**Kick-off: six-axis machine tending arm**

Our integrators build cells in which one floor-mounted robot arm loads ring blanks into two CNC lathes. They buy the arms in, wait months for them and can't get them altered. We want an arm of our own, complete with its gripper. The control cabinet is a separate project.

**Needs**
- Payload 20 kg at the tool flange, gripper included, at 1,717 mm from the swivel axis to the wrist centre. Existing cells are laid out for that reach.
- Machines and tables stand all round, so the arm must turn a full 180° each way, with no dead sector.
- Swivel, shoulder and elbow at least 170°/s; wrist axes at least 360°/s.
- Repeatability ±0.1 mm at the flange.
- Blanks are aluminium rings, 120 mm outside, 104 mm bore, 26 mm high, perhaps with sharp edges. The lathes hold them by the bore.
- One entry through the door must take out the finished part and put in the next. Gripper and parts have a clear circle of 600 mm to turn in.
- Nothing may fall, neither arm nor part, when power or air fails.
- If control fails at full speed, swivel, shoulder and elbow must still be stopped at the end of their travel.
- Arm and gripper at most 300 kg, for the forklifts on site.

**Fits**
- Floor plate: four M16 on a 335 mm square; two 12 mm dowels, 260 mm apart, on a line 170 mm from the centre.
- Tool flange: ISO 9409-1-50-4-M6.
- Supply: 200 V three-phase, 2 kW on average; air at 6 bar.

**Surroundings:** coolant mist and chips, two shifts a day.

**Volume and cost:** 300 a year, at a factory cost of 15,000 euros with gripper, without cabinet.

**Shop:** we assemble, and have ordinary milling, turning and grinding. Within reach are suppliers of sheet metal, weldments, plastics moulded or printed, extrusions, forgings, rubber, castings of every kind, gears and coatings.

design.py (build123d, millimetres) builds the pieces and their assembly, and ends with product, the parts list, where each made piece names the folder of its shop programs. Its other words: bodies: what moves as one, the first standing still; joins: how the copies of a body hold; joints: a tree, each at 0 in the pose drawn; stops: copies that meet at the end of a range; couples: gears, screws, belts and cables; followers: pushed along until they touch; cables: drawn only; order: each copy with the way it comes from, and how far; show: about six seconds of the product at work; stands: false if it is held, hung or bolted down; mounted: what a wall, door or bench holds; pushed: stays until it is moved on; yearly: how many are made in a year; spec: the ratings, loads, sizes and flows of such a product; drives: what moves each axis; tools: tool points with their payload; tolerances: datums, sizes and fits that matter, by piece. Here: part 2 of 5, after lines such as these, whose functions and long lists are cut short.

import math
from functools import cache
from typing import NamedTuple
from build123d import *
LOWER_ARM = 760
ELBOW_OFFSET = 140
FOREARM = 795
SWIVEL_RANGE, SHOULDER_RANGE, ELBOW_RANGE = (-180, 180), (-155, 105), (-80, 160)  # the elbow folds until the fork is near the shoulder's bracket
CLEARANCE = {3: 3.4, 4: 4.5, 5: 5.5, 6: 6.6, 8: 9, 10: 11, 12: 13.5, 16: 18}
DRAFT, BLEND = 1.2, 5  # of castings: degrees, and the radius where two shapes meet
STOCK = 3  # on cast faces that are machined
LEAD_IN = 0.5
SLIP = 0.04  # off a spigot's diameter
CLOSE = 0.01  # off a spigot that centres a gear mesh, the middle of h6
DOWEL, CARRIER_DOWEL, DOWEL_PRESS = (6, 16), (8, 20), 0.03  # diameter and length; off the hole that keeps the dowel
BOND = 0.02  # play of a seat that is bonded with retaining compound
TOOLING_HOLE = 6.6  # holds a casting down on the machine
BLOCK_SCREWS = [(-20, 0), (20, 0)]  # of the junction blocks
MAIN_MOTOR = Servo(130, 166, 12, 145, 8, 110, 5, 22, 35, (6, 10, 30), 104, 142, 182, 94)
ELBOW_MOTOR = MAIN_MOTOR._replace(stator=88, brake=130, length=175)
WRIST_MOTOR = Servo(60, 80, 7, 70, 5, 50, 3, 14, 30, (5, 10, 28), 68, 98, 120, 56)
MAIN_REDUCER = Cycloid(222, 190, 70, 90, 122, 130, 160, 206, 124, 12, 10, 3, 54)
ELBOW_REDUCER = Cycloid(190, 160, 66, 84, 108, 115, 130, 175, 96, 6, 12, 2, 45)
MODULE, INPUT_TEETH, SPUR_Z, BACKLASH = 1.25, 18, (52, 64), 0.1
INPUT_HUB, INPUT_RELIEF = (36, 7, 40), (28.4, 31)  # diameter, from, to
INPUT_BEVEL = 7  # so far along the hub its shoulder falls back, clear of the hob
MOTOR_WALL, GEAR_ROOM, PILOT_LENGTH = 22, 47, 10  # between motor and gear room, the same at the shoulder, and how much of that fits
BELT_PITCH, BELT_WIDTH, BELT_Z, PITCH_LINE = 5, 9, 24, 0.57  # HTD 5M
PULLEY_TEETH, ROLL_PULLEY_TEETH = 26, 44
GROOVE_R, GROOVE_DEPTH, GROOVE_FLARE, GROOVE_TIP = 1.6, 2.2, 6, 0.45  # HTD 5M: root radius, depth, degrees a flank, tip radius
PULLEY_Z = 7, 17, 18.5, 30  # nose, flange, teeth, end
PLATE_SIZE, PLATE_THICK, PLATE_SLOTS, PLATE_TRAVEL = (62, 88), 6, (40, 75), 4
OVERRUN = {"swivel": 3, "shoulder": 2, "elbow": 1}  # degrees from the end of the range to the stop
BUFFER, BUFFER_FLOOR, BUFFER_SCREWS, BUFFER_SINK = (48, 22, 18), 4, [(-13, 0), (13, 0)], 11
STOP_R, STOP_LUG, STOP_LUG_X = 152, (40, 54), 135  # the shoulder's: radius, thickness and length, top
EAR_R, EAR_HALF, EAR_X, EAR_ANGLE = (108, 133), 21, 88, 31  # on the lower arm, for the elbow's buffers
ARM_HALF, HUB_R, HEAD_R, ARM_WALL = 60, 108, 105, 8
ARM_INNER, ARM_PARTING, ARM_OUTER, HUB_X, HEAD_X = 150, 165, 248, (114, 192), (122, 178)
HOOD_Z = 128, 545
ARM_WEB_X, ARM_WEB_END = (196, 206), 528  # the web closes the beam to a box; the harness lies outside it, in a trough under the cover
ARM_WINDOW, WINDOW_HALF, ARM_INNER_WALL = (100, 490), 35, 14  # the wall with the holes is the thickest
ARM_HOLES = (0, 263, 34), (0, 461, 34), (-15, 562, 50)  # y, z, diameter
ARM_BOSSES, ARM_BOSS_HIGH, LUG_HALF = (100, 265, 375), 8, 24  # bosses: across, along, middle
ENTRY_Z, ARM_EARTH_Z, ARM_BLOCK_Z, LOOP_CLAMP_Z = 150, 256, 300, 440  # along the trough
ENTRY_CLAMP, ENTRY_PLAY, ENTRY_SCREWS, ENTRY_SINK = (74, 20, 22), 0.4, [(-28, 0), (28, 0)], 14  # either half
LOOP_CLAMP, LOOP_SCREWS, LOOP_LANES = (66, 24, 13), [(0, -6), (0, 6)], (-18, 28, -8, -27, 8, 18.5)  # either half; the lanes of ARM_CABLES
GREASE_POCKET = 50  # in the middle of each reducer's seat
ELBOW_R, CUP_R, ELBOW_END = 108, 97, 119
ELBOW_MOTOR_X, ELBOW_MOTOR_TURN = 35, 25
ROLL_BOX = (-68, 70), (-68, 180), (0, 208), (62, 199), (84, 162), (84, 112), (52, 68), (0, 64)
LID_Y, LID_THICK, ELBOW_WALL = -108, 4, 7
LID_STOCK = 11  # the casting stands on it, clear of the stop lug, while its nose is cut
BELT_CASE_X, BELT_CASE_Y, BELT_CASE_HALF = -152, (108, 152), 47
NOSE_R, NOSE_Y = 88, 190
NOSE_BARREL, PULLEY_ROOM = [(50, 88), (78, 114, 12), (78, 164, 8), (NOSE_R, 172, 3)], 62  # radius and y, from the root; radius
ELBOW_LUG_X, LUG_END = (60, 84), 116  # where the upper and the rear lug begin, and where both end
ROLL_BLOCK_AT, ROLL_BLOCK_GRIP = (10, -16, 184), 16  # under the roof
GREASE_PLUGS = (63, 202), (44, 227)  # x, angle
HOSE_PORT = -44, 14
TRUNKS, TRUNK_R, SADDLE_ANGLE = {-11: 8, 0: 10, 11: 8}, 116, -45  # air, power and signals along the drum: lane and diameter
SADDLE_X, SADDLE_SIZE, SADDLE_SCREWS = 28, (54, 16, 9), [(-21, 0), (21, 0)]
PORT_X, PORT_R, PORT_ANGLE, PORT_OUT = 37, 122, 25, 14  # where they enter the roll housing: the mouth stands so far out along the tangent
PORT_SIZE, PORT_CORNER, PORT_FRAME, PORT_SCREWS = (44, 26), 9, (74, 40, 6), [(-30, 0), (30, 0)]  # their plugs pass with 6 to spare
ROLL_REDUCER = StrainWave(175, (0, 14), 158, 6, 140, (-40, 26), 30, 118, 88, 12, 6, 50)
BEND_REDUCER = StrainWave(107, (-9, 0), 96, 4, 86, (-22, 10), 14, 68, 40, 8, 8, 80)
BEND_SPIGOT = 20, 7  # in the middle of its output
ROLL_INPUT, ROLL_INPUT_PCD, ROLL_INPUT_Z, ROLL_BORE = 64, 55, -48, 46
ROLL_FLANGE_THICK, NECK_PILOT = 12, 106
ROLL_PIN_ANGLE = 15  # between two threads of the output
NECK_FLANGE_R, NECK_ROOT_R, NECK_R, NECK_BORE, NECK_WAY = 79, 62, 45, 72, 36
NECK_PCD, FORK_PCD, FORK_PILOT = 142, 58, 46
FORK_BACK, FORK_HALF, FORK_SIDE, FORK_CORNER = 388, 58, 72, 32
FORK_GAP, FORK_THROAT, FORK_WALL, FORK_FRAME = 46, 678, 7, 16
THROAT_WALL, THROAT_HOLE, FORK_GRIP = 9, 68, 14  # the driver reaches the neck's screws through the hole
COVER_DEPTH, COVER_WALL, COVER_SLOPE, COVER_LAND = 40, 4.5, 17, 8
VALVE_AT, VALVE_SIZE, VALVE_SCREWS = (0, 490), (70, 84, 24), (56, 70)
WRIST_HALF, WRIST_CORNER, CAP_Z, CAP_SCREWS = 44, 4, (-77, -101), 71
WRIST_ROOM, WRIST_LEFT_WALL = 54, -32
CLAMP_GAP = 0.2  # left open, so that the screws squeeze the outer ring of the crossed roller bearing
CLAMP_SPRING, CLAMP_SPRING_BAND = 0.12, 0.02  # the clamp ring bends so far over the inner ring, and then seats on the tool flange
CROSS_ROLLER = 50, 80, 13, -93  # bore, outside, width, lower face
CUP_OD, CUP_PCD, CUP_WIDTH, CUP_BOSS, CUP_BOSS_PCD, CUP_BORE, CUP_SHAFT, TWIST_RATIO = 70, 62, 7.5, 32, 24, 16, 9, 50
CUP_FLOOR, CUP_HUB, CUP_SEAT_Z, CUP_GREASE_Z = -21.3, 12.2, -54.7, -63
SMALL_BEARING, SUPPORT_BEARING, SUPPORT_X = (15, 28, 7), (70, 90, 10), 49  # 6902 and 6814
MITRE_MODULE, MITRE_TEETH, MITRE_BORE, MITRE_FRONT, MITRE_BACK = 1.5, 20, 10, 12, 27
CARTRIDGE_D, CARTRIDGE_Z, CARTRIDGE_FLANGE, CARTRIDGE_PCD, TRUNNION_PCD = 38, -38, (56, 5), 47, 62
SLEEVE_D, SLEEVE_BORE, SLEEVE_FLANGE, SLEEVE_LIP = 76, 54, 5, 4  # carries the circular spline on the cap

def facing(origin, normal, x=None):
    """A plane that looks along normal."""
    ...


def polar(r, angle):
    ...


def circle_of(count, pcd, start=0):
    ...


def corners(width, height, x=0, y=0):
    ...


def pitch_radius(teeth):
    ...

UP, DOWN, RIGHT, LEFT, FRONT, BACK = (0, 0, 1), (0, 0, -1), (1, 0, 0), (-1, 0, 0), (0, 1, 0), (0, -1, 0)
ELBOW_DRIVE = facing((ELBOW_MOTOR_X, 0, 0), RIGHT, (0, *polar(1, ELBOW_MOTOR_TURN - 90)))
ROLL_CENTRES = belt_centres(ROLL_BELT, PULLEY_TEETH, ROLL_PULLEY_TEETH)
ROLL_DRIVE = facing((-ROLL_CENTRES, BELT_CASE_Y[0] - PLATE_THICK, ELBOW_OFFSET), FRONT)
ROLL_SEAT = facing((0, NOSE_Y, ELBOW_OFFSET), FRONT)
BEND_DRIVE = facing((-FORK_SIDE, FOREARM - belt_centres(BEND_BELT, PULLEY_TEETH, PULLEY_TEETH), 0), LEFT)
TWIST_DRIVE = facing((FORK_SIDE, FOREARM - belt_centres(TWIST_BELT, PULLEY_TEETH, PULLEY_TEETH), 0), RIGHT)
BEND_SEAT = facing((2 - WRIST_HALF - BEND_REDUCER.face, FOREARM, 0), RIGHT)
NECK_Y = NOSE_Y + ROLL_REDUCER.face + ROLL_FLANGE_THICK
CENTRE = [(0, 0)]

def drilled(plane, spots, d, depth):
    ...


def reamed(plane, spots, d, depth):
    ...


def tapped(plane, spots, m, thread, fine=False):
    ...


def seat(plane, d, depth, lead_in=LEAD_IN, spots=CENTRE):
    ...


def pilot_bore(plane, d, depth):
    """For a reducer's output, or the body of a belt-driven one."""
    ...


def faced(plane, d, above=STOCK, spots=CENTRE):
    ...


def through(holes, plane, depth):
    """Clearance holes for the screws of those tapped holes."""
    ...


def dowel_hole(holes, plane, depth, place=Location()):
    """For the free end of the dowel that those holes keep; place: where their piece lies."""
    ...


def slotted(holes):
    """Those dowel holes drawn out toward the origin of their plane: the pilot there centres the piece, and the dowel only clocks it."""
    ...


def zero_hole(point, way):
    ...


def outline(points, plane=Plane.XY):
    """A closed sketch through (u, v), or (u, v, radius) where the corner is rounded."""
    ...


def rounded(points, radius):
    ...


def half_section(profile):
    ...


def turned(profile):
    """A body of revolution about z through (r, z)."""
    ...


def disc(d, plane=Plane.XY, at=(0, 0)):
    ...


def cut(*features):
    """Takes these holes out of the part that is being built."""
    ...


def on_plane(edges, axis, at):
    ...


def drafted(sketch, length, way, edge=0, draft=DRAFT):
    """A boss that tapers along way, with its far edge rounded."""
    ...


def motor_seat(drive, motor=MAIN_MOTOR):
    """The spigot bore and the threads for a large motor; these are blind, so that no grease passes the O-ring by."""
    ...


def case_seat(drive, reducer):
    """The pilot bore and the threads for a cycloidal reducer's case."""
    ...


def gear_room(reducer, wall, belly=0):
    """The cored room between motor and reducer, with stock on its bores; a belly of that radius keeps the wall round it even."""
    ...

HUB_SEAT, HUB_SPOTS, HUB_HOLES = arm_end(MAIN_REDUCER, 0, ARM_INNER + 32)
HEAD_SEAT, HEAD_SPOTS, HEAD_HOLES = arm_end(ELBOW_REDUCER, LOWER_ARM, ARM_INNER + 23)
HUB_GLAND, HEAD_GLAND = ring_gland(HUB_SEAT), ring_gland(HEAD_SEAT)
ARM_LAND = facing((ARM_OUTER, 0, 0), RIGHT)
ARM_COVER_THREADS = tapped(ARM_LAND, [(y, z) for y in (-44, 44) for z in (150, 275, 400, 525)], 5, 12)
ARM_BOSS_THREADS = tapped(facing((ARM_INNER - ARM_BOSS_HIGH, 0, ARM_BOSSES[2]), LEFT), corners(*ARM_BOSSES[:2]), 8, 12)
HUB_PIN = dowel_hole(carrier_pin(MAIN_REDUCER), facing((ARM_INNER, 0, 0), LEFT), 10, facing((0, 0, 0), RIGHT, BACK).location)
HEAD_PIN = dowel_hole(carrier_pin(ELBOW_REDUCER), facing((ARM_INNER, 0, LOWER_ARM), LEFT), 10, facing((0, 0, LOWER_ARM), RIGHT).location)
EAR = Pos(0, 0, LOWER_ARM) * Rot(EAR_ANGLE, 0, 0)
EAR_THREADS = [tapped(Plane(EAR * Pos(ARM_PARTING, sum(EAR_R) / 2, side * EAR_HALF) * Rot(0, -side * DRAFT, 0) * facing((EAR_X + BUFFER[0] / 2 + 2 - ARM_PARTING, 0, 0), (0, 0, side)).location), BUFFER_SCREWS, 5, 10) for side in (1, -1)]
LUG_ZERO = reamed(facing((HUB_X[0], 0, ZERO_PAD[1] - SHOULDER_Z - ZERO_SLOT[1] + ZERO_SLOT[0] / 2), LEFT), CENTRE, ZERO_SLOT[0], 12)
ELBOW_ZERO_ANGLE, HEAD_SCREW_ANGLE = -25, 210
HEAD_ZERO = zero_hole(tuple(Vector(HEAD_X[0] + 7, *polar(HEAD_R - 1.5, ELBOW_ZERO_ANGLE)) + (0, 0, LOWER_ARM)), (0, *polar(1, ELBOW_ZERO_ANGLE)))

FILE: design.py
HEAD_RING_THREAD = tapped(facing(Vector(HEAD_X[0] + 8, *polar(HEAD_R - 1.5, HEAD_SCREW_ANGLE)) + (0, 0, LOWER_ARM), (0, *polar(1, HEAD_SCREW_ANGLE)), RIGHT), CENTRE, 5, 14)  # for a customer's cable clip
TROUGH, ENTRY_FLOOR = Plane.YZ.offset(ARM_WEB_X[1]), facing((ARM_OUTER - 2 * ENTRY_CLAMP[2] - ENTRY_PLAY / 2, 0, ENTRY_Z), RIGHT)
ENTRY_POCKET = rounded(corners(ENTRY_CLAMP[0] + ENTRY_PLAY, 70, y=-17), 7)
ENTRY_THREADS = tapped(ENTRY_FLOOR, ENTRY_SCREWS, 5, 11.5)
LOOP_THREADS = tapped(facing((ARM_WEB_X[1], 0, LOOP_CLAMP_Z), RIGHT), LOOP_SCREWS, 5, 12)
ARM_BUSH_FACE = faced(facing((ARM_INNER + 1, *ARM_HOLES[2][:2]), LEFT), ARM_HOLES[2][2] + 8, 28)
ARM_BUSH_BORE = seat(ARM_BUSH_FACE.plane, ARM_HOLES[2][2], ARM_INNER_WALL, 0)
ARM_BLOCK_THREADS = tapped(TROUGH, [(u, ARM_BLOCK_Z) for u, _ in BLOCK_SCREWS], 5, 13.5)
ARM_EARTH_FACE = faced(TROUGH.offset(4), 22, spots=[(0, ARM_EARTH_Z)])  # kept bare
ARM_EARTH_THREAD = tapped(ARM_EARTH_FACE.plane, ARM_EARTH_FACE.spots, 5, 10)
ARM_GREASE = [tapped(facing((x, 0, z), RIGHT), CENTRE, 8, 12)._replace(depth=x - ARM_INNER + 5) for x, z in ((HUB_X[1], 0), (HEAD_X[1], LOWER_ARM))]


def arm_plan():
    with BuildSketch(Plane.YZ.offset(ARM_PARTING)) as plan:
        Circle(HUB_R)
        with Locations((0, LOWER_ARM)):
            Circle(HEAD_R)
        Rectangle(2 * ARM_HALF, LOWER_ARM, align=(Align.CENTER, Align.MIN))
        fillet(plan.vertices().filter_by(lambda v: abs(abs(v.X) - ARM_HALF) < 1e-3), 220)
    return plan.sketch


@cache
def arm_outside():
    low, high, top = *HOOD_Z, ARM_OUTER + 2
    side = [(138, -130), (HUB_X[1], -130), (HUB_X[1], low - 10, 12), (top, low, 14), (top, high, 60), (HEAD_X[1], LOWER_ARM - 45, 120), (HEAD_X[1], LOWER_ARM + 130), (134, LOWER_ARM + 130), (134, LOWER_ARM - 110, 150), (ARM_INNER, high + 10, 150), (ARM_INNER, 215, 150), (138, 125, 150)]
    with BuildPart() as arm:
        add([drafted(arm_plan(), 100, RIGHT), drafted(arm_plan(), 45, LEFT)])
        extrude(outline(side, Plane.XZ), 130, both=True, mode=Mode.INTERSECT)
        flanks = arm.faces().filter_by(lambda f: abs(f.normal_at().X) < 0.03)
        rims = [e for f in arm.faces() if f not in flanks for e in f.edges() if any(e in g.edges() for g in flanks)]
        fillet(rims, 9)
        # rings that shroud the reducers
        for z, radius, x in ((0, HUB_R, HUB_X[0]), (LOWER_ARM, HEAD_R, HEAD_X[0])):
            add(drafted(disc(2 * radius - 2, Plane.YZ.offset(ARM_PARTING - 8), (0, z)), ARM_PARTING - 8 - x, LEFT, 3))
            fillet(arm.edges(Select.NEW), BLEND)
        # the shoulder's stop lug, and the pad under the elbow
        for z, x, draft in ((STOP_R, HUB_X[0], DRAFT), (LOWER_ARM - 130, 124, 3)):
            add(drafted(outline(rounded(corners(2 * LUG_HALF, 104, y=z), 14), Plane.YZ.offset(ARM_INNER + 4)), ARM_INNER + 4 - x, LEFT, 3, draft))
            fillet(arm.edges(Select.NEW), BLEND / 2)
        # bosses for a customer's equipment, and the ear of the elbow's buffers
        for y, z in corners(*ARM_BOSSES[:2], y=ARM_BOSSES[2]):
            boss = disc(32, Plane.YZ.offset(ARM_PARTING), (y, z))
            add([drafted(boss, ARM_PARTING - ARM_INNER + ARM_BOSS_HIGH, LEFT, 2, 2), drafted(boss, 8, RIGHT, 4, 2)])
            fillet(arm.edges(Select.NEW), BLEND)
        root, ear = (outline(rounded(corners(EAR_R[1] - start, 2 * EAR_HALF, (start + EAR_R[1]) / 2), 3), Plane.YZ.offset(ARM_PARTING)) for start in (HEAD_R - 15, EAR_R[0]))
        add(EAR * (drafted(root, ARM_PARTING - HEAD_X[0] - 3, LEFT) + drafted(ear, ARM_PARTING - EAR_X, LEFT, 1) + drafted(root, 6, RIGHT, 2)))
    return arm.part


@cache
def arm_rooms():
    low, high = HOOD_Z
    inner, outer = ARM_INNER + ARM_INNER_WALL, ARM_OUTER - 2 * ARM_WALL
    with BuildPart() as rooms:
        extrude(outline([(inner, low + 10, 12), (outer, low + 10, 12), (outer, high + 10, 30), (inner + 24, LOWER_ARM - 100, 12), (inner, LOWER_ARM - 100, 12)], Plane.XZ), ARM_HALF - ARM_WALL - 1, both=True)
        fillet(rooms.edges().filter_by(Axis.Y, reverse=True), 8)
        # the web, with a sill under the entry clamp and cheeks beside it; and the earth boss
        (under, floor), sill = ARM_WEB_X, ENTRY_Z + ENTRY_CLAMP[1] / 2 + 2
        web = [(under - 10, low), (ARM_OUTER, low), (ARM_OUTER, sill), (floor, sill, 6), (floor, ARM_WEB_END, 4), (under, ARM_WEB_END, 4), (under, sill + 20, 20), (under - 10, sill, 20)]
        extrude(outline(web, Plane.XZ), ARM_HALF, both=True, mode=Mode.SUBTRACT)
        fillet(rooms.edges(Select.NEW), 3)
        add(drafted(disc(ARM_EARTH_FACE.d - 3, TROUGH.offset(-1), ARM_EARTH_FACE.spots[0]), 7, RIGHT, draft=3), mode=Mode.SUBTRACT)
        extrude(outline(rounded(corners(2 * WINDOW_HALF, ARM_WINDOW[1] - ARM_WINDOW[0], y=sum(ARM_WINDOW) / 2), WINDOW_HALF - 1), TROUGH.offset(6)), ARM_OUTER - floor + 2)
        extrude(outline(corners(2 * WINDOW_HALF, 70, y=sill - 25), TROUGH), ARM_OUTER - floor + 8)
        for y, z, d in ARM_HOLES:
            extrude(disc(d - 4 * (d == ARM_BUSH_BORE.d), Plane.YZ.offset(ARM_INNER - 14), (y, z)), 34)
        for z, radius in ((0, MAIN_REDUCER.pilot / 2 + 4), (LOWER_ARM, ELBOW_REDUCER.pilot / 2 + 12)):
            add(drafted(disc(2 * radius, Plane.YZ.offset(HUB_X[0] - 6), (0, z)), ARM_INNER + 2 - HUB_X[0], RIGHT, 3))
            add(drafted(disc(GREASE_POCKET, Plane.YZ.offset(ARM_INNER - 5), (0, z)), 11, RIGHT, 3, 5))
    return rooms.part


def make_lower_arm():
    with BuildPart() as arm:
        add(arm_outside())
        add(arm_rooms(), mode=Mode.SUBTRACT)
        split(bisect_by=ARM_LAND, keep=Keep.BOTTOM)
        extrude(outline(ENTRY_POCKET, ENTRY_FLOOR), 2 * ENTRY_CLAMP[2] + 1, mode=Mode.SUBTRACT)
        cut(ENTRY_THREADS, LOOP_THREADS, ARM_BUSH_FACE, ARM_BUSH_BORE)
        cut(HUB_SEAT, HUB_GLAND, HUB_SPOTS, HUB_HOLES, HEAD_SEAT, HEAD_GLAND, HEAD_SPOTS, HEAD_HOLES, HUB_PIN, HEAD_PIN, *ARM_GREASE)
        cut(ARM_COVER_THREADS, ARM_BOSS_THREADS, *EAR_THREADS, ARM_BLOCK_THREADS, ARM_EARTH_FACE, ARM_EARTH_THREAD, LUG_ZERO, HEAD_ZERO, HEAD_RING_THREAD)
    return arm.part


# ---------------------------------------------------------------- Elbow
ELBOW_MOTOR_FACE = faced(facing(ELBOW_DRIVE.origin, LEFT), ELBOW_MOTOR.corner + 6)
ELBOW_MOTOR_BORE, ELBOW_MOTOR_THREADS = motor_seat(ELBOW_DRIVE)
ELBOW_LIP = seat(ELBOW_DRIVE.offset(ELBOW_REDUCER.flange_end), ELBOW_REDUCER.od + 2, ELBOW_REDUCER.flange_end - ELBOW_REDUCER.seat)
ELBOW_CASE_BORE, ELBOW_CASE_THREADS = case_seat(ELBOW_DRIVE, ELBOW_REDUCER)
NOSE_FACE = faced(ROLL_SEAT, 2 * NOSE_R + 4)
NOSE_BORE = pilot_bore(ROLL_SEAT, ROLL_REDUCER.body, 1 - ROLL_REDUCER.ends[0])
NOSE_THREADS = tapped(ROLL_SEAT, circle_of(12, ROLL_REDUCER.pcd, 15), ROLL_REDUCER.screw, 13)
LID = facing((0, LID_Y, 0), BACK)
LID_THREADS = tapped(LID, [(-58, 80), (-58, 172), (0, 198), (56, 190), (75, 158), (75, 116), (46, 79)], 4, 9)
ROLL_PLATE_LAND = facing((-ROLL_CENTRES, BELT_CASE_Y[0], ELBOW_OFFSET), BACK)
ROLL_PLATE_THREADS = tapped(ROLL_PLATE_LAND, corners(*PLATE_SLOTS), 4, 10.5)
BELT_COVER_LAND = facing((0, BELT_CASE_Y[1], ELBOW_OFFSET), FRONT)
BELT_COVER_X = -NOSE_R - 4
BELT_COVER_THREADS = tapped(BELT_COVER_LAND, corners(40, 78, x=-121), 4, 9)
ROLL_PLATE_X = -ROLL_CENTRES + PLATE_SIZE[0] / 2 + 2
GREASE_THREADS = [tapped(facing((x, *polar(ELBOW_R - 0.8, a)), (0, *polar(1, a)), RIGHT), CENTRE, 8, 18)._replace(depth=depth) for (x, a), depth in zip(GREASE_PLUGS, (21, 58))]
BELT_CASE_HOLES = drilled(facing((0, BELT_CASE_Y[1] + 6, ELBOW_OFFSET), FRONT), [(-112, side * 41) for side in (-1, 1)], TOOLING_HOLE, 57)
SADDLE_THREADS = tapped(facing((SADDLE_X, *polar(ELBOW_R, SADDLE_ANGLE)), (0, *polar(1, SADDLE_ANGLE)), RIGHT), SADDLE_SCREWS, 5, 12.5)
HOSE_SPOT = faced(facing((*HOSE_PORT, 206), UP), 26)
HOSE_THREAD = tapped(HOSE_SPOT.plane, CENTRE, 16, 14, fine=True)._replace(depth=32)
SIGNAL_THREAD = tapped(facing((ROLL_BOX[4][0], -78, 130), RIGHT), CENTRE, 12, 11, fine=True)
ROLL_BLOCK_SPOTS = faced(facing(Vector(ROLL_BLOCK_AT) + (0, 0, ROLL_BLOCK_GRIP), UP), 10, 8, BLOCK_SCREWS)
ROLL_BLOCK_HOLES = drilled(ROLL_BLOCK_SPOTS.plane, BLOCK_SCREWS, CLEARANCE[4], ROLL_BLOCK_GRIP + 1)
DRUM_ZERO = zero_hole((ELBOW_END - 9, *polar(ELBOW_R - 2, ELBOW_ZERO_ANGLE)), (0, *polar(1, ELBOW_ZERO_ANGLE)))
NOSE_ZERO = zero_hole((0, NOSE_Y - 7, ELBOW_OFFSET + NOSE_R), UP)
LEAD_PORT = (-72, 102), 22  # in the left wall, for the roll motor: y and z, diameter
HARNESS_PORT = Plane(Rot(PORT_ANGLE, 0, 0) * facing((PORT_X, PORT_R, -PORT_OUT), DOWN).location)  # under the front wall; y points to the elbow axis
PORT_THREADS = tapped(HARNESS_PORT, PORT_SCREWS, 5, 11.5)


def port_outline(plane, wider=0):
    return outline(rounded(corners(*(size + 2 * wider for size in PORT_SIZE)), PORT_CORNER + wider), plane)


def roll_box(inset, y):
    with BuildSketch(Plane.XZ.offset(-y)) as box:
        add(outline(rounded(ROLL_BOX, 16)))
        if inset:
            offset(amount=-inset)
    return box.sketch


@cache
def elbow_outside():
    back, front = BELT_CASE_Y
    with BuildPart() as elbow:
        add(drafted(disc(2 * ELBOW_R, Plane.YZ), ELBOW_END, RIGHT, 2))
        extrude(roll_box(0, LID_Y - LID_STOCK), back + 5 + LID_STOCK - LID_Y, dir=FRONT)
        fillet(elbow.edges(Select.NEW).sort_by(SortBy.LENGTH)[-1], BLEND)
        add(drafted(outline(rounded(corners(front - back + 10, 2 * BELT_CASE_HALF + 6, (back + front) / 2, ELBOW_OFFSET), 6), Plane.YZ), -BELT_CASE_X, LEFT, 2.5))
        fillet(elbow.edges(Select.NEW), BLEND)
        add(ROLL_SEAT.offset(-NOSE_Y) * turned([(0, NOSE_BARREL[0][1]), *NOSE_BARREL, (NOSE_R, NOSE_Y + STOCK), (0, NOSE_Y + STOCK)]))
        extrude(outline(rounded(corners(*PORT_FRAME[:2]), 5), HARNESS_PORT), -56)  # spout for the harness
        # stop lugs, each with a face that lies flat on its buffer
        face = EAR_HALF + BUFFER[2] - 1
        for end, side, start in zip(ELBOW_RANGE, (1, -1), ELBOW_LUG_X):
            lug = [(EAR_R[0] - 18, side * face), (EAR_R[1] - 3, side * face, 3), (EAR_R[1] - 15, side * (face + 17), 5), (EAR_R[0] - 38, side * (face + 30))]
            add(Rot(EAR_ANGLE - end + side * OVERRUN["elbow"], 0, 0) * drafted(outline(lug, Plane.YZ.offset(start)), LUG_END - start, RIGHT, 2))
        add(drafted(disc(34, Plane.XY.offset(180), HOSE_PORT), 28, UP, draft=2))
        fillet(elbow.edges(Select.NEW), BLEND)
    return elbow.part


@cache
def elbow_rooms():
    back, front = BELT_CASE_Y
    with BuildPart() as rooms:
        extrude(roll_box(ELBOW_WALL, LID_Y + 14), back - 22 - LID_Y, dir=FRONT)
        extrude(roll_box(ELBOW_WALL + 8, LID_Y - 16), 38, dir=FRONT)
        extrude(disc(2 * ELBOW_R - 4, Plane.YZ), 100, both=True, mode=Mode.SUBTRACT)
        extrude(outline(rounded(corners(92, 40, *ROLL_BLOCK_AT[:2]), 6), Plane.XY.offset(ROLL_BLOCK_AT[2])), 30, mode=Mode.SUBTRACT)
        extrude(disc(LEAD_PORT[1], Plane.YZ.offset(ROLL_BOX[0][0] - 6), LEAD_PORT[0]), 20)
        extrude(port_outline(HARNESS_PORT.offset(1)), -76)
        # belt case and the reducer's bore
        extrude(outline([(BELT_CASE_X + 9, ELBOW_OFFSET - 30, 12), (0, ELBOW_OFFSET - 40), (0, ELBOW_OFFSET + 40), (BELT_CASE_X + 9, ELBOW_OFFSET + 30, 12)], Plane.XZ.offset(-back - 7)), front - back - 14, dir=FRONT)
        extrude(outline(rounded(corners(38, 54, -120, ELBOW_OFFSET), 12), Plane.XZ.offset(-front + 10)), 20, dir=FRONT)
        extrude(disc(54, ROLL_DRIVE.offset(-4)), 20)
        bore = ROLL_REDUCER.body / 2 - STOCK
        add(ROLL_SEAT * turned([(0, back - NOSE_Y - 12), (27, back - NOSE_Y - 12), (27, back - NOSE_Y + 6), (PULLEY_ROOM, back - NOSE_Y + 6, 8), (bore, ROLL_INPUT_Z - 1), (bore, 8), (0, 8)]))
        # motor cup and gear room
        add(drafted(disc(2 * CUP_R + 2, Plane.YZ.offset(ROLL_BOX[0][0] - 6)), ELBOW_MOTOR_X - 2 - ROLL_BOX[0][0] + 6, RIGHT, 6, 0.6))
        add(ELBOW_DRIVE * turned(gear_room(ELBOW_REDUCER, MOTOR_WALL, ELBOW_R - 14)))
    return rooms.part


def make_elbow():
    with BuildPart() as elbow:
        add(elbow_outside())
        add(elbow_rooms(), mode=Mode.SUBTRACT)
        extrude(roll_box(-2, LID_Y), LID_STOCK + 1, dir=BACK, mode=Mode.SUBTRACT)
        for land, edge in ((facing((0, BELT_CASE_Y[0], ELBOW_OFFSET), BACK), ROLL_PLATE_X), (BELT_COVER_LAND, BELT_COVER_X)):
            extrude(outline(corners(100, 120, edge - 50), land), 12, mode=Mode.SUBTRACT)
        cut(ELBOW_MOTOR_FACE, ELBOW_MOTOR_BORE, ELBOW_MOTOR_THREADS, ELBOW_LIP, ELBOW_CASE_BORE, ELBOW_CASE_THREADS, NOSE_FACE, NOSE_BORE, NOSE_THREADS)
        cut(LID_THREADS, ROLL_PLATE_THREADS, BELT_COVER_THREADS, BELT_CASE_HOLES, SADDLE_THREADS, *GREASE_THREADS, HOSE_SPOT, HOSE_THREAD, SIGNAL_THREAD)
        cut(ROLL_BLOCK_SPOTS, ROLL_BLOCK_HOLES, PORT_THREADS, DRUM_ZERO, NOSE_ZERO)
    return elbow.part


# ---------------------------------------------------------------- Forearm
NECK_LENGTH = FORK_BACK - NECK_Y
NECK_WEB = NECK_LENGTH - 14
NECK_FLANGE_HOLES = drilled(Plane.XY.offset(12), circle_of(8, NECK_PCD, 22.5), CLEARANCE[6], 13)
NECK_THREADS = tapped(Plane.XY.offset(NECK_LENGTH), circle_of(8, FORK_PCD, 22.5), 6, NECK_LENGTH - NECK_WEB + 2)
NECK_FLANGE_PIN = slotted(reamed(facing((0, 0, 0), DOWN), [(NECK_PCD / 2, 0)], DOWEL[0], 9))
NECK_WEB_PIN = reamed(NECK_THREADS.plane, [(FORK_PCD / 2, 0)], DOWEL[0] - DOWEL_PRESS, 9)

NECK_CONE = [(NECK_ROOT_R, 20), (NECK_ROOT_R - 1, 32, 60), (NECK_R + 1.5, 88, 160)]  # as cast, like the bore behind it
NECK_CORE = [(NECK_BORE / 2, 86, 60), (NECK_PILOT / 2 - 2, 28, 60)]
NECK_PROFILE = [
    (NECK_PILOT / 2 + LEAD_IN, 0), (NECK_FLANGE_R - 1, 0), (NECK_FLANGE_R, 1), (NECK_FLANGE_R, 11), (NECK_FLANGE_R - 1, 12), (NECK_ROOT_R, 12), *NECK_CONE,
    (NECK_R, NECK_LENGTH), (FORK_PILOT / 2 - SLIP / 2, NECK_LENGTH), (FORK_PILOT / 2 - SLIP / 2, NECK_LENGTH + 3.5), (FORK_PILOT / 2 - 0.5, NECK_LENGTH + 4), (NECK_WAY / 2, NECK_LENGTH + 4),
    (NECK_WAY / 2, NECK_WEB), (NECK_BORE / 2 - 1, NECK_WEB), (NECK_BORE / 2 - 1, NECK_WEB - 2), (NECK_BORE / 2, NECK_WEB - 2), *NECK_CORE, (NECK_PILOT / 2 - 2, 5), (NECK_PILOT / 2, 5), (NECK_PILOT / 2, LEAD_IN)]


def make_neck():
    with BuildPart() as neck:
        revolve(half_section(NECK_PROFILE), Axis.Z)
        cut(NECK_FLANGE_HOLES, NECK_THREADS, NECK_FLANGE_PIN, NECK_WEB_PIN)
    return neck.part


FORK_END = facing((0, FORK_BACK, 0), BACK)
FORK_SIDES = facing((-FORK_SIDE, FOREARM, 0), LEFT), facing((FORK_SIDE, FOREARM, 0), RIGHT)
FORK_BORE = seat(FORK_END, FORK_PILOT, FORK_FRAME + 1)
FORK_HOLES = drilled(FORK_END, NECK_THREADS.spots, CLEARANCE[6], FORK_FRAME + 1)
FORK_SEAT = faced(facing((0, FORK_BACK + FORK_GRIP, 0), FRONT), FORK_PCD + 14, 4)
FORK_PIN = slotted(reamed(FORK_END, NECK_WEB_PIN.spots, DOWEL[0], 9))
FORK_CLIP = tapped(facing((FORK_SIDE - 8, FORK_THROAT - 18, FORK_HALF), UP, LEFT), CENTRE, 5, 10)
FORK_ZERO = zero_hole((SUPPORT_X + 6, FOREARM, FORK_HALF), UP)
COVER_SCREWS = [(FORK_BACK + 9 - FOREARM, side * 17) for side in (-1, 1)] + [(y - FOREARM, side * (FORK_HALF - 8)) for y in (510, 635, 738) for side in (-1, 1)]
COVER_THREADS = [tapped(side, COVER_SCREWS, 4, 10) for side in FORK_SIDES]
PLATE_THREADS = [tapped(drive, corners(*PLATE_SLOTS), 4, 10.5) for drive in (BEND_DRIVE, TWIST_DRIVE)]
BEND_POCKET = seat(FORK_SIDES[0], BEND_REDUCER.od + 1, FORK_SIDE + BEND_SEAT.origin.X)
BEND_BORE = seat(facing(BEND_SEAT.origin, LEFT), BEND_REDUCER.body, -BEND_SEAT.origin.X - FORK_GAP + 1)
BEND_THREADS = tapped(BEND_BORE.plane, circle_of(12, BEND_REDUCER.pcd, 15), BEND_REDUCER.screw, 12)
SUPPORT_BORE = seat(FORK_SIDES[1], SUPPORT_BEARING[1] + BOND, FORK_SIDE - SUPPORT_X, 1)
SUPPORT_SHOULDER = seat(facing((SUPPORT_X, FOREARM, 0), RIGHT), BEND_REDUCER.body, SUPPORT_X - FORK_GAP + 1, 0)
VALVE_LAND = facing((*VALVE_AT, FORK_HALF + 2), UP)
VALVE_THREADS = tapped(VALVE_LAND, corners(*VALVE_SCREWS), 4, FORK_WALL + 5)
FORK_WINDOW = [(-34, -31.5, 6), (34, -31.5, 6), (34, 31.5, 6), (14, 31.5, 3), (14, 43, 4), (-14, 43, 4), (-14, 31.5, 3), (-34, 31.5, 6)]  # a motor passes, and its leads in the notch


def fork_outline(plane, back, inset=0):
    """The side of the fork and its covers, about the bend axis."""
    half = FORK_HALF - inset
    with BuildSketch(plane) as side:
        add(outline([(back - FOREARM + inset, -half, FORK_CORNER - inset), (0, -half), (0, half), (back - FOREARM + inset, half, FORK_CORNER - inset)]))
        Circle(half)
    return side.sketch


@cache
def fork_outside():
    with BuildPart() as fork:
        extrude(fork_outline(facing((0, FOREARM, 0), RIGHT), FORK_BACK - 2), FORK_SIDE + 2, both=True)
        add(drafted(outline(rounded(corners(VALVE_SIZE[0] + 6, VALVE_SIZE[1] + 6), 6), VALVE_LAND.offset(-3)), 5, UP, draft=5))
        extrude(disc(2 * NECK_R, FORK_END.offset(2.5)), -14)
    return fork.part


@cache
def fork_rooms():
    inner, height = FORK_SIDE - FORK_FRAME, FORK_HALF - FORK_WALL
    with BuildPart() as rooms:
        extrude(outline([(FORK_BACK + FORK_FRAME, -height, 14), (FORK_THROAT - THROAT_WALL, -height, 8), (FORK_THROAT - THROAT_WALL, height, 8), (FORK_BACK + FORK_FRAME, height, 14)], Plane.YZ), inner, both=True)
        fillet(rooms.edges().filter_by(Axis.X, reverse=True), 4)
        for drive in (BEND_DRIVE, TWIST_DRIVE):
            extrude(outline(FORK_WINDOW, facing((0, drive.origin.Y, 0), RIGHT)), FORK_SIDE + 8, both=True)
        extrude(disc(FORK_PILOT - 2 * STOCK, FORK_END.offset(8)), -30)
        extrude(disc(THROAT_HOLE, Plane.XZ.offset(-FORK_THROAT - 2)), THROAT_WALL + 4)
        extrude(outline([(-FORK_GAP, FORK_THROAT, 10), (FORK_GAP, FORK_THROAT, 10), (FORK_GAP, FOREARM + 66), (-FORK_GAP, FOREARM + 66)]), FORK_HALF + 6, both=True)
        extrude(disc(BEND_REDUCER.body - 8, Plane.YZ, (FOREARM, 0)), FORK_SIDE + 8, both=True)
        # pockets that lighten the cheeks
        for way in (LEFT, RIGHT):
            add(drafted(outline(rounded(corners(52, 72, FORK_THROAT + 22), 12), Plane.YZ.offset(way[0] * (FORK_SIDE + 8))), FORK_SIDE - FORK_GAP - 3, (-way[0], 0, 0), 4))
    return rooms.part


def make_fork():
    with BuildPart() as fork:
        add(fork_outside())
        add(fork_rooms(), mode=Mode.SUBTRACT)
        for land in (*FORK_SIDES, FORK_END, VALVE_LAND):
            split(bisect_by=land, keep=Keep.BOTTOM)
        cut(FORK_BORE, FORK_HOLES, FORK_SEAT, FORK_PIN, FORK_CLIP, FORK_ZERO)
        cut(*COVER_THREADS, *PLATE_THREADS, BEND_POCKET, BEND_BORE, BEND_THREADS, SUPPORT_BORE, SUPPORT_SHOULDER, VALVE_THREADS)
    return fork.part


COVER_SPOTS = faced(Plane.XY.offset(COVER_LAND), 8, COVER_DEPTH, COVER_SCREWS)
COVER_HOLES = drilled(COVER_SPOTS.plane, COVER_SCREWS, CLEARANCE[4], COVER_LAND + 1)


def cover_dish(inset, start, knee, top, edge):
    with BuildPart() as dish:
        loft([fork_outline(Plane.XY.offset(z), FORK_BACK, inset + lean) for z, lean in ((start, 0), (knee, 0.6), (top, COVER_SLOPE - inset / 2))], ruled=True)
        fillet(on_plane(dish.edges(), "Z", top) + on_plane(dish.edges(), "Z", knee), edge)
    return dish.part


def cover_outside():
    return cover_dish(0, -2, 12, COVER_DEPTH, 8)


def cover_room():
    with BuildPart() as room:
        add(cover_dish(COVER_WALL, -3, 10, COVER_DEPTH - 4, 4))
        for spot in COVER_SCREWS:
            add(drafted(disc(15, Plane.XY.offset(COVER_DEPTH), spot), COVER_DEPTH + 4, DOWN), mode=Mode.SUBTRACT)
    return room.part


def make_side_cover():
    with BuildPart() as cover:
        add(cover_outside())
        add(cover_room(), mode=Mode.SUBTRACT)
        split(bisect_by=Plane.XY, keep=Keep.TOP)
        cut(COVER_SPOTS, COVER_HOLES)
    return cover.part


# ---------------------------------------------------------------- Gears, pulleys and shafts
class Keyseat(NamedTuple):
    """For a DIN 6885 key, on the +x side of a shaft."""

    shaft: float
    width: float
    start: float
    end: float

    def floor(self):
        return self.shaft / 2 - 0.6 * self.width

    def top(self):
        return self.floor() + self.width

    def sketch(self):
        with BuildSketch(Plane.YZ.offset(self.floor())) as seat_:
            with Locations((0, (self.start + self.end) / 2)):
                SlotOverall(self.end - self.start, self.width, rotation=90)
        return seat_.sketch

    def keyway(self):
        return {"type": "keyway", "w": self.width, "to": round(self.top() + 0.3, 2)}

    def hub_sketch(self, z):
        reach = self.keyway()["to"]
        return outline(corners(reach, self.width, reach / 2), Plane.XY.offset(z))


MAIN_KEY = Keyseat(MAIN_MOTOR.shaft, *MAIN_MOTOR.key)
PULLEY_KEY = Keyseat(WRIST_MOTOR.shaft, *WRIST_MOTOR.key)
MITRE_KEY = Keyseat(MITRE_BORE, 3, 15, 25)


def broken(profile, size=LEAD_IN):
    """The profile with a chamfer on each corner that is marked "c"."""
    points = []
    for before, point, after in zip([profile[-1], *profile], profile, [*profile[1:], profile[0]]):
        if point[-1] != "c":
            points.append(point)
            continue
        for other in (before, after):
            share = size / math.dist(point[:2], other[:2])
            points.append(tuple(p + (o - p) * share for p, o in zip(point[:2], other[:2])))
    return points


def flank(module, teeth, radius):
    """Half the angle of an involute tooth at that radius."""
    base = module * teeth / 2 * math.cos(math.radians(20))
    involute = lambda a: math.tan(a) - a
    return math.degrees((math.pi / 2 - BACKLASH / module) / teeth + involute(math.radians(20)) - involute(math.acos(min(base / radius, 1))))


def gear_sketch(teeth, z):
    pitch = MODULE * teeth / 2
    root, tip = pitch - 1.25 * MODULE, pitch + MODULE
    start = max(root, pitch * math.cos(math.radians(20)))
    with BuildSketch(Plane.XY.offset(z)) as gear:
        with BuildLine():
            for k in range(teeth):
                at = lambda r, side, tooth=k: polar(r, 360 * tooth / teeth + side * flank(MODULE, teeth, r))
                for side in (-1, 1):
                    ThreePointArc(at(start, side), at(pitch, side), at(tip, side))
                    if start > root:
                        Line(at(root, side), at(start, side))
                ThreePointArc(at(tip, -1), at(tip, 0), at(tip, 1))
                Line(at(root, 1), at(root, -1, k + 1))
        make_face()
    return gear.sketch


INPUT_TIP, INPUT_NECK = MODULE * (INPUT_TEETH + 2) / 2, MODULE * (INPUT_TEETH - 3) / 2
INPUT_GEAR_PROFILE = broken([
    (MAIN_MOTOR.shaft / 2, INPUT_HUB[1], "c"), (INPUT_HUB[0] / 2, INPUT_HUB[1], "c"), (INPUT_HUB[0] / 2, INPUT_HUB[2] - INPUT_BEVEL), (INPUT_TIP, INPUT_HUB[2]), (INPUT_NECK + 0.5, INPUT_HUB[2]), (INPUT_NECK, INPUT_HUB[2] + 0.5),
    (INPUT_NECK, SPUR_Z[0]), (INPUT_TIP, SPUR_Z[0]), (INPUT_TIP, SPUR_Z[1]), (CLEARANCE[6] / 2, SPUR_Z[1]), (CLEARANCE[6] / 2, MAIN_MOTOR.shaft_length),
    (INPUT_RELIEF[0] / 2, MAIN_MOTOR.shaft_length), (INPUT_RELIEF[0] / 2, INPUT_RELIEF[1]), (MAIN_MOTOR.shaft / 2, INPUT_RELIEF[1])])


def make_input_gear():
    with BuildPart() as gaps:
        extrude(disc(2 * INPUT_TIP + 2, Plane.XY.offset(SPUR_Z[0])), SPUR_Z[1] - SPUR_Z[0])
        extrude(gear_sketch(INPUT_TEETH, SPUR_Z[0]), SPUR_Z[1] - SPUR_Z[0], dir=UP, mode=Mode.SUBTRACT)
    with BuildPart() as gear:
        revolve(half_section(INPUT_GEAR_PROFILE), Axis.Z)
        add(gaps.part, mode=Mode.SUBTRACT)
        extrude(MAIN_KEY.hub_sketch(INPUT_HUB[1]), INPUT_RELIEF[1] - INPUT_HUB[1], mode=Mode.SUBTRACT)
    return gear.part


def groove_wall(teeth, gap=0):
    """The +y half of the groove on +x, so far off the metal: its root, both ends of the flank, and the end of the tip's radius."""
    tip, along_flank, inward = pitch_radius(teeth) - PITCH_LINE, Vector(*polar(1, GROOVE_FLARE)), Vector(*polar(1, GROOVE_FLARE - 90))
    centre = Vector(tip - GROOVE_DEPTH + GROOVE_R, 0)
    foot = centre - inward * (GROOVE_R + GROOVE_TIP)
    corner = foot + along_flank * (math.sqrt((tip - GROOVE_TIP) ** 2 - foot.dot(inward) ** 2) - foot.dot(along_flank))
    points = centre - Vector(GROOVE_R - gap, 0), centre - inward * (GROOVE_R - gap), corner + inward * (GROOVE_TIP + gap), corner.normalized() * (tip + gap)
    return [(p.X, p.Y) for p in points]


def pulley_grooves(teeth, z):
    root, start, end, crest = groove_wall(teeth)
    out = tuple(1.05 * v for v in crest)
    with BuildSketch() as groove:
        with BuildLine():
            RadiusArc(root, start, GROOVE_R)
            Line(start, end)
            RadiusArc(end, crest, -GROOVE_TIP)
            Polyline(crest, out, (out[0], 0))
            mirror(about=Plane.XZ)
        make_face()
    with BuildSketch(Plane.XY.offset(z)) as grooves:
        with PolarLocations(0, teeth):
            add(groove.sketch)
    return grooves.sketch


PULLEY_R, PULLEY_HUB, PULLEY_FLANGE = pitch_radius(PULLEY_TEETH) - PITCH_LINE, 28, 46
PULLEY_PROFILE = broken([
    (WRIST_MOTOR.shaft / 2, PULLEY_Z[0], "c"), (11, PULLEY_Z[0]), (11, PULLEY_Z[0] + 1), (PULLEY_HUB / 2, PULLEY_Z[0] + 1, "c"), (PULLEY_HUB / 2, PULLEY_Z[1]), (PULLEY_FLANGE / 2, PULLEY_Z[1]), (PULLEY_FLANGE / 2, PULLEY_Z[2]),
    (PULLEY_R, PULLEY_Z[2]), (PULLEY_R, PULLEY_Z[3]), (WRIST_MOTOR.shaft / 2, PULLEY_Z[3], "c")])
PULLEY_SET_SCREW = tapped(facing((PULLEY_HUB / 2, 0, 12.5), RIGHT), CENTRE, 4, 7)


def make_pulley():
    with BuildPart() as pulley:
        revolve(half_section(PULLEY_PROFILE), Axis.Z)
        extrude(pulley_grooves(PULLEY_TEETH, PULLEY_Z[2]), PULLEY_Z[3] - PULLEY_Z[2], dir=UP, mode=Mode.SUBTRACT)
        extrude(PULLEY_KEY.hub_sketch(PULLEY_Z[0]), PULLEY_Z[3], mode=Mode.SUBTRACT)
        cut(PULLEY_SET_SCREW)
    return pulley.part


ROLL_BELT_Z = ROLL_DRIVE.origin.Y + BELT_Z - NOSE_Y
ROLL_PULLEY_R, ROLL_PULLEY_Z = pitch_radius(ROLL_PULLEY_TEETH) - PITCH_LINE, (ROLL_BELT_Z - 5.5, ROLL_BELT_Z + 5.5)
ROLL_PULLEY_HUB, ROLL_PULLEY_FLANGE = 70, 75
ROLL_PULLEY_PROFILE = broken([
    (ROLL_BORE / 2, ROLL_PULLEY_Z[0], "c"), (ROLL_PULLEY_R, ROLL_PULLEY_Z[0]), (ROLL_PULLEY_R, ROLL_PULLEY_Z[1]), (ROLL_PULLEY_FLANGE / 2, ROLL_PULLEY_Z[1]), (ROLL_PULLEY_FLANGE / 2, ROLL_PULLEY_Z[1] + 1.5),
    (ROLL_PULLEY_HUB / 2, ROLL_PULLEY_Z[1] + 1.5), (ROLL_PULLEY_HUB / 2, ROLL_INPUT_Z + 3, "c"), (ROLL_INPUT / 2, ROLL_INPUT_Z + 3, "c"), (ROLL_INPUT / 2, ROLL_INPUT_Z), (ROLL_BORE / 2, ROLL_INPUT_Z)])
ROLL_INPUT_THREADS = tapped(facing((0, 0, ROLL_INPUT_Z), DOWN), circle_of(6, ROLL_INPUT_PCD), 4, 11)
ROLL_PULLEY_HOLES = through(ROLL_INPUT_THREADS, facing((0, 0, ROLL_PULLEY_Z[0]), DOWN), ROLL_INPUT_Z - ROLL_PULLEY_Z[0])


def make_roll_pulley():
    with BuildPart() as pulley:
        revolve(half_section(ROLL_PULLEY_PROFILE), Axis.Z)
        extrude(pulley_grooves(ROLL_PULLEY_TEETH, ROLL_PULLEY_Z[0]), ROLL_PULLEY_Z[1] - ROLL_PULLEY_Z[0], dir=UP, mode=Mode.SUBTRACT)
        cut(ROLL_PULLEY_HOLES)
    return pulley.part


def output_threads(reducer, depth):
    return tapped(Plane.XY.offset(reducer.face), circle_of(reducer.output_screws, reducer.output_pcd), reducer.output_thread, depth)


ROLL_FACE, TUBE_D, TUBE_BORE = ROLL_REDUCER.face, 34, 30
NECK_Z = ROLL_FACE + ROLL_FLANGE_THICK
ROLL_FLANGE_PROFILE = broken([
    (TUBE_D / 2, ROLL_FACE), (ROLL_REDUCER.output / 2, ROLL_FACE), (ROLL_REDUCER.output / 2, ROLL_FACE - 3, "c"), (NECK_FLANGE_R, ROLL_FACE - 3, "c"), (NECK_FLANGE_R, NECK_Z, "c"),
    ((NECK_PILOT - SLIP) / 2, NECK_Z), ((NECK_PILOT - SLIP) / 2, NECK_Z + 4, "c"), (TUBE_D / 2, NECK_Z + 4, "c")])
ROLL_FLANGE_HOLES = through(output_threads(ROLL_REDUCER, 11), Plane.XY.offset(NECK_Z + 4), ROLL_FLANGE_THICK + 4)
ROLL_FLANGE_THREADS = tapped(Plane.XY.offset(NECK_Z), NECK_FLANGE_HOLES.spots, 6, ROLL_FLANGE_THICK + 5)
ROLL_PIN = reamed(Plane.XY.offset(ROLL_FACE), [polar(ROLL_REDUCER.output_pcd / 2, ROLL_PIN_ANGLE)], DOWEL[0], 9)  # in the reducer, H7: the diamond pin's head slides in
ROLL_FLANGE_PINS = reamed(ROLL_FLANGE_HOLES.plane, ROLL_PIN.spots, DOWEL[0] - DOWEL_PRESS, ROLL_FLANGE_THICK + 6), reamed(ROLL_FLANGE_THREADS.plane, NECK_FLANGE_PIN.spots, DOWEL[0] - DOWEL_PRESS, 9)
ROLL_FLANGE_ZERO = zero_hole((0, -NECK_FLANGE_R, ROLL_FACE + 4), BACK)


def make_roll_flange():
    with BuildPart() as flange:
        revolve(half_section(ROLL_FLANGE_PROFILE), Axis.Z)
        cut(ROLL_FLANGE_HOLES, ROLL_FLANGE_THREADS, *ROLL_FLANGE_PINS, ROLL_FLANGE_ZERO)
    return flange.part


TUBE_END, TUBE_PRESS = ROLL_PULLEY_Z[0] - 12, 0.08
CABLE_TUBE_PROFILE = broken([
    (TUBE_BORE / 2, TUBE_END, "c"), (TUBE_D / 2 - 0.2, TUBE_END, "c"), (TUBE_D / 2 - 0.2, ROLL_FACE), ((TUBE_D + TUBE_PRESS) / 2, ROLL_FACE + 1), ((TUBE_D + TUBE_PRESS) / 2, NECK_Z + 4),
    (19, NECK_Z + 4), (19, NECK_Z + 7), (TUBE_BORE / 2, NECK_Z + 7, "c")])


def make_cable_tube():
    with BuildPart() as tube:
        revolve(half_section(CABLE_TUBE_PROFILE), Axis.Z)
    return tube.part


# ---------------------------------------------------------------- Wrist
WRIST_SIDES = facing((-WRIST_HALF, 0, 0), LEFT), facing((WRIST_HALF, 0, 0), RIGHT)
BEARING_TOP = CROSS_ROLLER[3] + CROSS_ROLLER[2]
WRIST_SEAT = faced(WRIST_SIDES[0].offset(-2), BEND_REDUCER.output + 2, 2)
WRIST_PILOT = reamed(facing((WRIST_LEFT_WALL, 0, 0), RIGHT), CENTRE, BEND_SPIGOT[0], WRIST_HALF + WRIST_LEFT_WALL + 2)
BEND_PIN = reamed(Plane.XY.offset(BEND_REDUCER.face), [polar(28, 22.5)], DOWEL[0] - DOWEL_PRESS, 11)  # in the reducer
WRIST_PIN = slotted(dowel_hole(BEND_PIN, WRIST_SEAT.plane, 7, facing((0, 0, 0), RIGHT).location))
WRIST_HOLES = drilled(WRIST_SIDES[0].offset(-2), circle_of(BEND_REDUCER.output_screws, BEND_REDUCER.output_pcd), CLEARANCE[BEND_REDUCER.output_thread], WRIST_HALF + WRIST_LEFT_WALL)
WRIST_BORE = seat(WRIST_SIDES[1], WRIST_ROOM, WRIST_HALF - WRIST_LEFT_WALL)
TRUNNION_THREADS = tapped(WRIST_SIDES[1], circle_of(6, TRUNNION_PCD), 4, 13)
SLEEVE_UNDER = CAP_Z[0] + CLAMP_GAP
WRIST_END = SLEEVE_UNDER + SLEEVE_FLANGE
SLEEVE_POCKET = seat(facing((0, 0, WRIST_END), DOWN), SLEEVE_D, CARTRIDGE_Z - WRIST_END, 1)
CARTRIDGE_BORE = seat(facing((0, 0, CARTRIDGE_Z), DOWN), CARTRIDGE_D, -CARTRIDGE_Z - 17)
CARTRIDGE_THREADS = tapped(CARTRIDGE_BORE.plane, circle_of(4, CARTRIDGE_PCD, 45), 3, 8.5)
CAP_THREADS = tapped(facing((0, 0, WRIST_END), DOWN), corners(CAP_SCREWS, CAP_SCREWS), 5, 14)
WRIST_FRONT = facing((0, WRIST_HALF, 0), FRONT, LEFT)
# Fill and vent of the mitre gears' room, and of the strain wave set's
WRIST_GREASE = [tapped(plane, spots, 6, 8)._replace(depth=19) for plane, spots in ((WRIST_FRONT, [(14, 0), (-SLEEVE_D / 4, CUP_GREASE_Z), (SLEEVE_D / 4, CUP_GREASE_Z)]), (facing((0, 0, WRIST_HALF), UP), [(10, 0)]))]
WRIST_CLIP = tapped(facing((30, WRIST_HALF, -22), FRONT, LEFT), CENTRE, 5, 10)
WRIST_ZEROS = [zero_hole((x, WRIST_HALF, z), FRONT) for x, z in ((30, 0), (30, -46))]  # of bend and twist


def wrist_outline(plane):
    with BuildSketch(plane) as side:
        add(outline(corners(2 * WRIST_HALF, -WRIST_END + 1, y=(WRIST_END - 1) / 2)))
        Circle(WRIST_HALF)
    return side.sketch


def make_wrist_housing():
    with BuildPart() as wrist:
        extrude(wrist_outline(Plane.YZ), WRIST_HALF, both=True)
        fillet([e for x in (-WRIST_HALF, WRIST_HALF) for e in on_plane(wrist.edges(), "X", x) if e.center().Z > WRIST_END], WRIST_CORNER)
        split(bisect_by=CAP_THREADS.plane, keep=Keep.BOTTOM)
        cut(WRIST_SEAT, WRIST_HOLES, WRIST_BORE, TRUNNION_THREADS, SLEEVE_POCKET, CARTRIDGE_BORE, CARTRIDGE_THREADS, CAP_THREADS)
        cut(WRIST_PILOT, WRIST_PIN, *WRIST_GREASE, WRIST_CLIP, *WRIST_ZEROS)
    return wrist.part


FLANGE_SEAL = 72, 5
CAP_BORE = seat(Plane.XY.offset(CAP_Z[0]), CROSS_ROLLER[1], CAP_Z[0] - CROSS_ROLLER[3])
CAP_SHOULDER = seat(Plane.XY.offset(CROSS_ROLLER[3]), FLANGE_SEAL[0] - 4, CROSS_ROLLER[3] - CAP_Z[1] + 0.5, 0)
CAP_SEAL_SEAT = seat(facing((0, 0, CAP_Z[1]), DOWN), FLANGE_SEAL[0], FLANGE_SEAL[1] + 0.5)
CAP_SPOTS = seat(CAP_SEAL_SEAT.plane, 10, 6, 0, CAP_THREADS.spots)
CAP_HOLES = through(CAP_THREADS, Plane.XY.offset(CAP_Z[0]), CAP_Z[0] - CAP_Z[1])
CAP_OUTLINE = rounded(corners(2 * WRIST_HALF, 2 * WRIST_HALF), WRIST_CORNER)
SLEEVE_THREADS = tapped(facing((0, 0, SLEEVE_UNDER), DOWN), [(side * 39, side * 25) for side in (-1, 1)], 3, SLEEVE_FLANGE + 1.5)  # keep cap and sleeve together on the bench
CAP_UNIT_SPOTS = seat(CAP_SEAL_SEAT.plane, 6.5, 3.5, 0, SLEEVE_THREADS.spots)
CAP_UNIT_HOLES = through(SLEEVE_THREADS, CAP_HOLES.plane, CAP_Z[0] - CAP_Z[1])
SLEEVE_TOP = CUP_SEAT_Z + SLEEVE_LIP
CUP_SEAT = seat(Plane.XY.offset(SLEEVE_TOP), CUP_OD, SLEEVE_LIP)
CUP_ROOM = seat(Plane.XY.offset(CUP_SEAT_Z), SLEEVE_BORE, CUP_SEAT_Z - BEARING_TOP - 3, 0)
CUP_THREADS = tapped(CUP_ROOM.plane, circle_of(12, CUP_PCD, 15), 3, 10)
CLAMP_RING_ROOM = seat(facing((0, 0, BEARING_TOP), DOWN), CUP_OD, 4)
SLEEVE_GREASE = [drilled(facing((*polar(SLEEVE_D / 2, a), CUP_GREASE_Z), (*polar(1, a), 0), UP), CENTRE, 5, 13) for a in (60, 120)]


def make_wrist_cap():
    with BuildPart() as cap:
        extrude(outline(CAP_OUTLINE, Plane.XY.offset(CAP_Z[1])), CAP_Z[0] - CAP_Z[1])
        cut(CAP_BORE, CAP_SHOULDER, CAP_SEAL_SEAT, CAP_SPOTS, CAP_HOLES, CAP_UNIT_SPOTS, CAP_UNIT_HOLES)
    return cap.part


def make_spline_sleeve():
    """With the cap it makes the twist's output one unit: the splines are meshed in view, while the flexspline is round.
    The wave generator enters last, when the sleeve is already 13 deep in the housing. The spigot clamps the crossed roller bearing's outer ring."""
    spigot, pilot = (CROSS_ROLLER[1] - CLOSE) / 2, (SLEEVE_D - CLOSE) / 2
    with BuildPart() as sleeve:
        extrude(outline(CAP_OUTLINE, Plane.XY.offset(SLEEVE_UNDER)), SLEEVE_FLANGE)
        revolve(half_section(broken([(0, BEARING_TOP), (spigot, BEARING_TOP, "c"), (spigot, SLEEVE_UNDER), (pilot, WRIST_END), (pilot, SLEEVE_TOP, "c"), (0, SLEEVE_TOP)])), Axis.Z)
        cut(CUP_SEAT, CUP_ROOM, CLAMP_RING_ROOM, CUP_THREADS, CAP_HOLES._replace(plane=Plane.XY.offset(WRIST_END)), SLEEVE_THREADS, *SLEEVE_GREASE)
    return sleeve.part


# The trunnion, the cartridge and both shafts have z running away from the bevel gears' apex
BORE_R, RACE_R, RACE_W = SMALL_BEARING[0] / 2, (SMALL_BEARING[1] + BOND) / 2, SMALL_BEARING[2]
TRUNNION_END, TRUNNION_FACE = FORK_SIDE + PULLEY_Z[0], SUPPORT_X + SUPPORT_BEARING[2] + 4
TRUNNION_PROFILE = broken([
    (RACE_R, MITRE_BACK, "c"), (18, MITRE_BACK, "c"), (18, WRIST_HALF - 6), ((WRIST_ROOM - CLOSE) / 2, WRIST_HALF - 6, "c"), ((WRIST_ROOM - CLOSE) / 2, WRIST_HALF), ((SUPPORT_BEARING[0] - BOND) / 2, WRIST_HALF, "c"),
    ((SUPPORT_BEARING[0] - BOND) / 2, TRUNNION_FACE - 4), (37.5, TRUNNION_FACE - 4), (37.5, TRUNNION_FACE, "c"), (18, TRUNNION_FACE), (18, TRUNNION_END, "c"), (RACE_R, TRUNNION_END, "c"),
    (RACE_R, TRUNNION_END - RACE_W), (RACE_R - 1.5, TRUNNION_END - RACE_W), (RACE_R - 1.5, MITRE_BACK + RACE_W), (RACE_R, MITRE_BACK + RACE_W)])
TRUNNION_HOLES = drilled(Plane.XY.offset(TRUNNION_FACE), TRUNNION_THREADS.spots, CLEARANCE[4], TRUNNION_FACE - WRIST_HALF + 1)


def make_trunnion():
    with BuildPart() as trunnion:
        revolve(half_section(TRUNNION_PROFILE), Axis.Z)
        cut(TRUNNION_HOLES)
    return trunnion.part


CARTRIDGE_FACE, RACES_END = CARTRIDGE_FLANGE[1] - CARTRIDGE_Z, MITRE_BACK + 2 * RACE_W
CARTRIDGE_PROFILE = broken([
    (RACE_R, MITRE_BACK, "c"), ((CARTRIDGE_D - CLOSE) / 2, MITRE_BACK, "c"), ((CARTRIDGE_D - CLOSE) / 2, -CARTRIDGE_Z), (CARTRIDGE_FLANGE[0] / 2, -CARTRIDGE_Z, "c"), (CARTRIDGE_FLANGE[0] / 2, CARTRIDGE_FACE, "c"),
    (RACE_R - 1.5, CARTRIDGE_FACE), (RACE_R - 1.5, RACES_END), (RACE_R, RACES_END)])
CARTRIDGE_HOLES = drilled(Plane.XY.offset(CARTRIDGE_FACE), CARTRIDGE_THREADS.spots, CLEARANCE[3], CARTRIDGE_FACE + CARTRIDGE_Z + 1)


def make_cartridge():
    with BuildPart() as cartridge:
        revolve(half_section(CARTRIDGE_PROFILE), Axis.Z)
        cut(CARTRIDGE_HOLES)
    return cartridge.part


MITRE_END = [(0, MITRE_FRONT), (MITRE_BORE / 2 - 0.005, MITRE_FRONT, "c"), (MITRE_BORE / 2 - 0.005, MITRE_BACK), (BORE_R, MITRE_BACK, "c")]
CROSS_END = FORK_SIDE + PULLEY_Z[3]
CROSS_SHAFT_PROFILE = broken([*MITRE_END, (BORE_R, TRUNNION_END - 0.2), (WRIST_MOTOR.shaft / 2 - 0.005, TRUNNION_END - 0.2), (WRIST_MOTOR.shaft / 2 - 0.005, CROSS_END, "c"), (0, CROSS_END)])
CROSS_KEY = PULLEY_KEY._replace(start=PULLEY_KEY.start + FORK_SIDE, end=PULLEY_KEY.end + FORK_SIDE)
GENERATOR_Z = -CUP_SEAT_Z - CUP_HUB, -CUP_SEAT_Z - 0.2
TWIST_SHAFT_PROFILE = broken([*MITRE_END, (BORE_R, RACES_END), (9.5, RACES_END), (9.5, GENERATOR_Z[0]), (CUP_SHAFT / 2 - 0.005, GENERATOR_Z[0]), (CUP_SHAFT / 2 - 0.005, GENERATOR_Z[1], "c"), (0, GENERATOR_Z[1])])
GENERATOR_KEY = Keyseat(CUP_SHAFT, 3, GENERATOR_Z[0] + 1, GENERATOR_Z[0] + 11)
GENERATOR_THREAD = tapped(Plane.XY.offset(GENERATOR_Z[1]), CENTRE, 3, 8)


def make_cross_shaft():
    with BuildPart() as shaft:
        revolve(half_section(CROSS_SHAFT_PROFILE), Axis.Z)
        for key in (MITRE_KEY, CROSS_KEY):
            extrude(key.sketch(), key.width, mode=Mode.SUBTRACT)
    return shaft.part


def make_twist_shaft():
    with BuildPart() as shaft:
        revolve(half_section(TWIST_SHAFT_PROFILE), Axis.Z)
        for key in (MITRE_KEY, GENERATOR_KEY):
            extrude(key.sketch(), key.width, mode=Mode.SUBTRACT)
        cut(GENERATOR_THREAD)
    return shaft.part


CUP_FACE, FLANGE_TOP = CUP_SEAT_Z + CUP_FLOOR, BEARING_TOP - CLAMP_SPRING
CLAMP_SPIGOT = (CUP_BORE - CLOSE) / 2
CLAMP_RING_PROFILE = broken([(0, BEARING_TOP - 3), (CLAMP_SPIGOT, BEARING_TOP - 3, "c"), (CLAMP_SPIGOT, BEARING_TOP), (30, BEARING_TOP, "c"), (30, CUP_FACE - 1, "c"), (CUP_BOSS / 2, CUP_FACE - 1), (CUP_BOSS / 2, CUP_FACE), (CLAMP_SPIGOT, CUP_FACE), (CLAMP_SPIGOT, CUP_FACE + 3, "c"), (0, CUP_FACE + 3)])
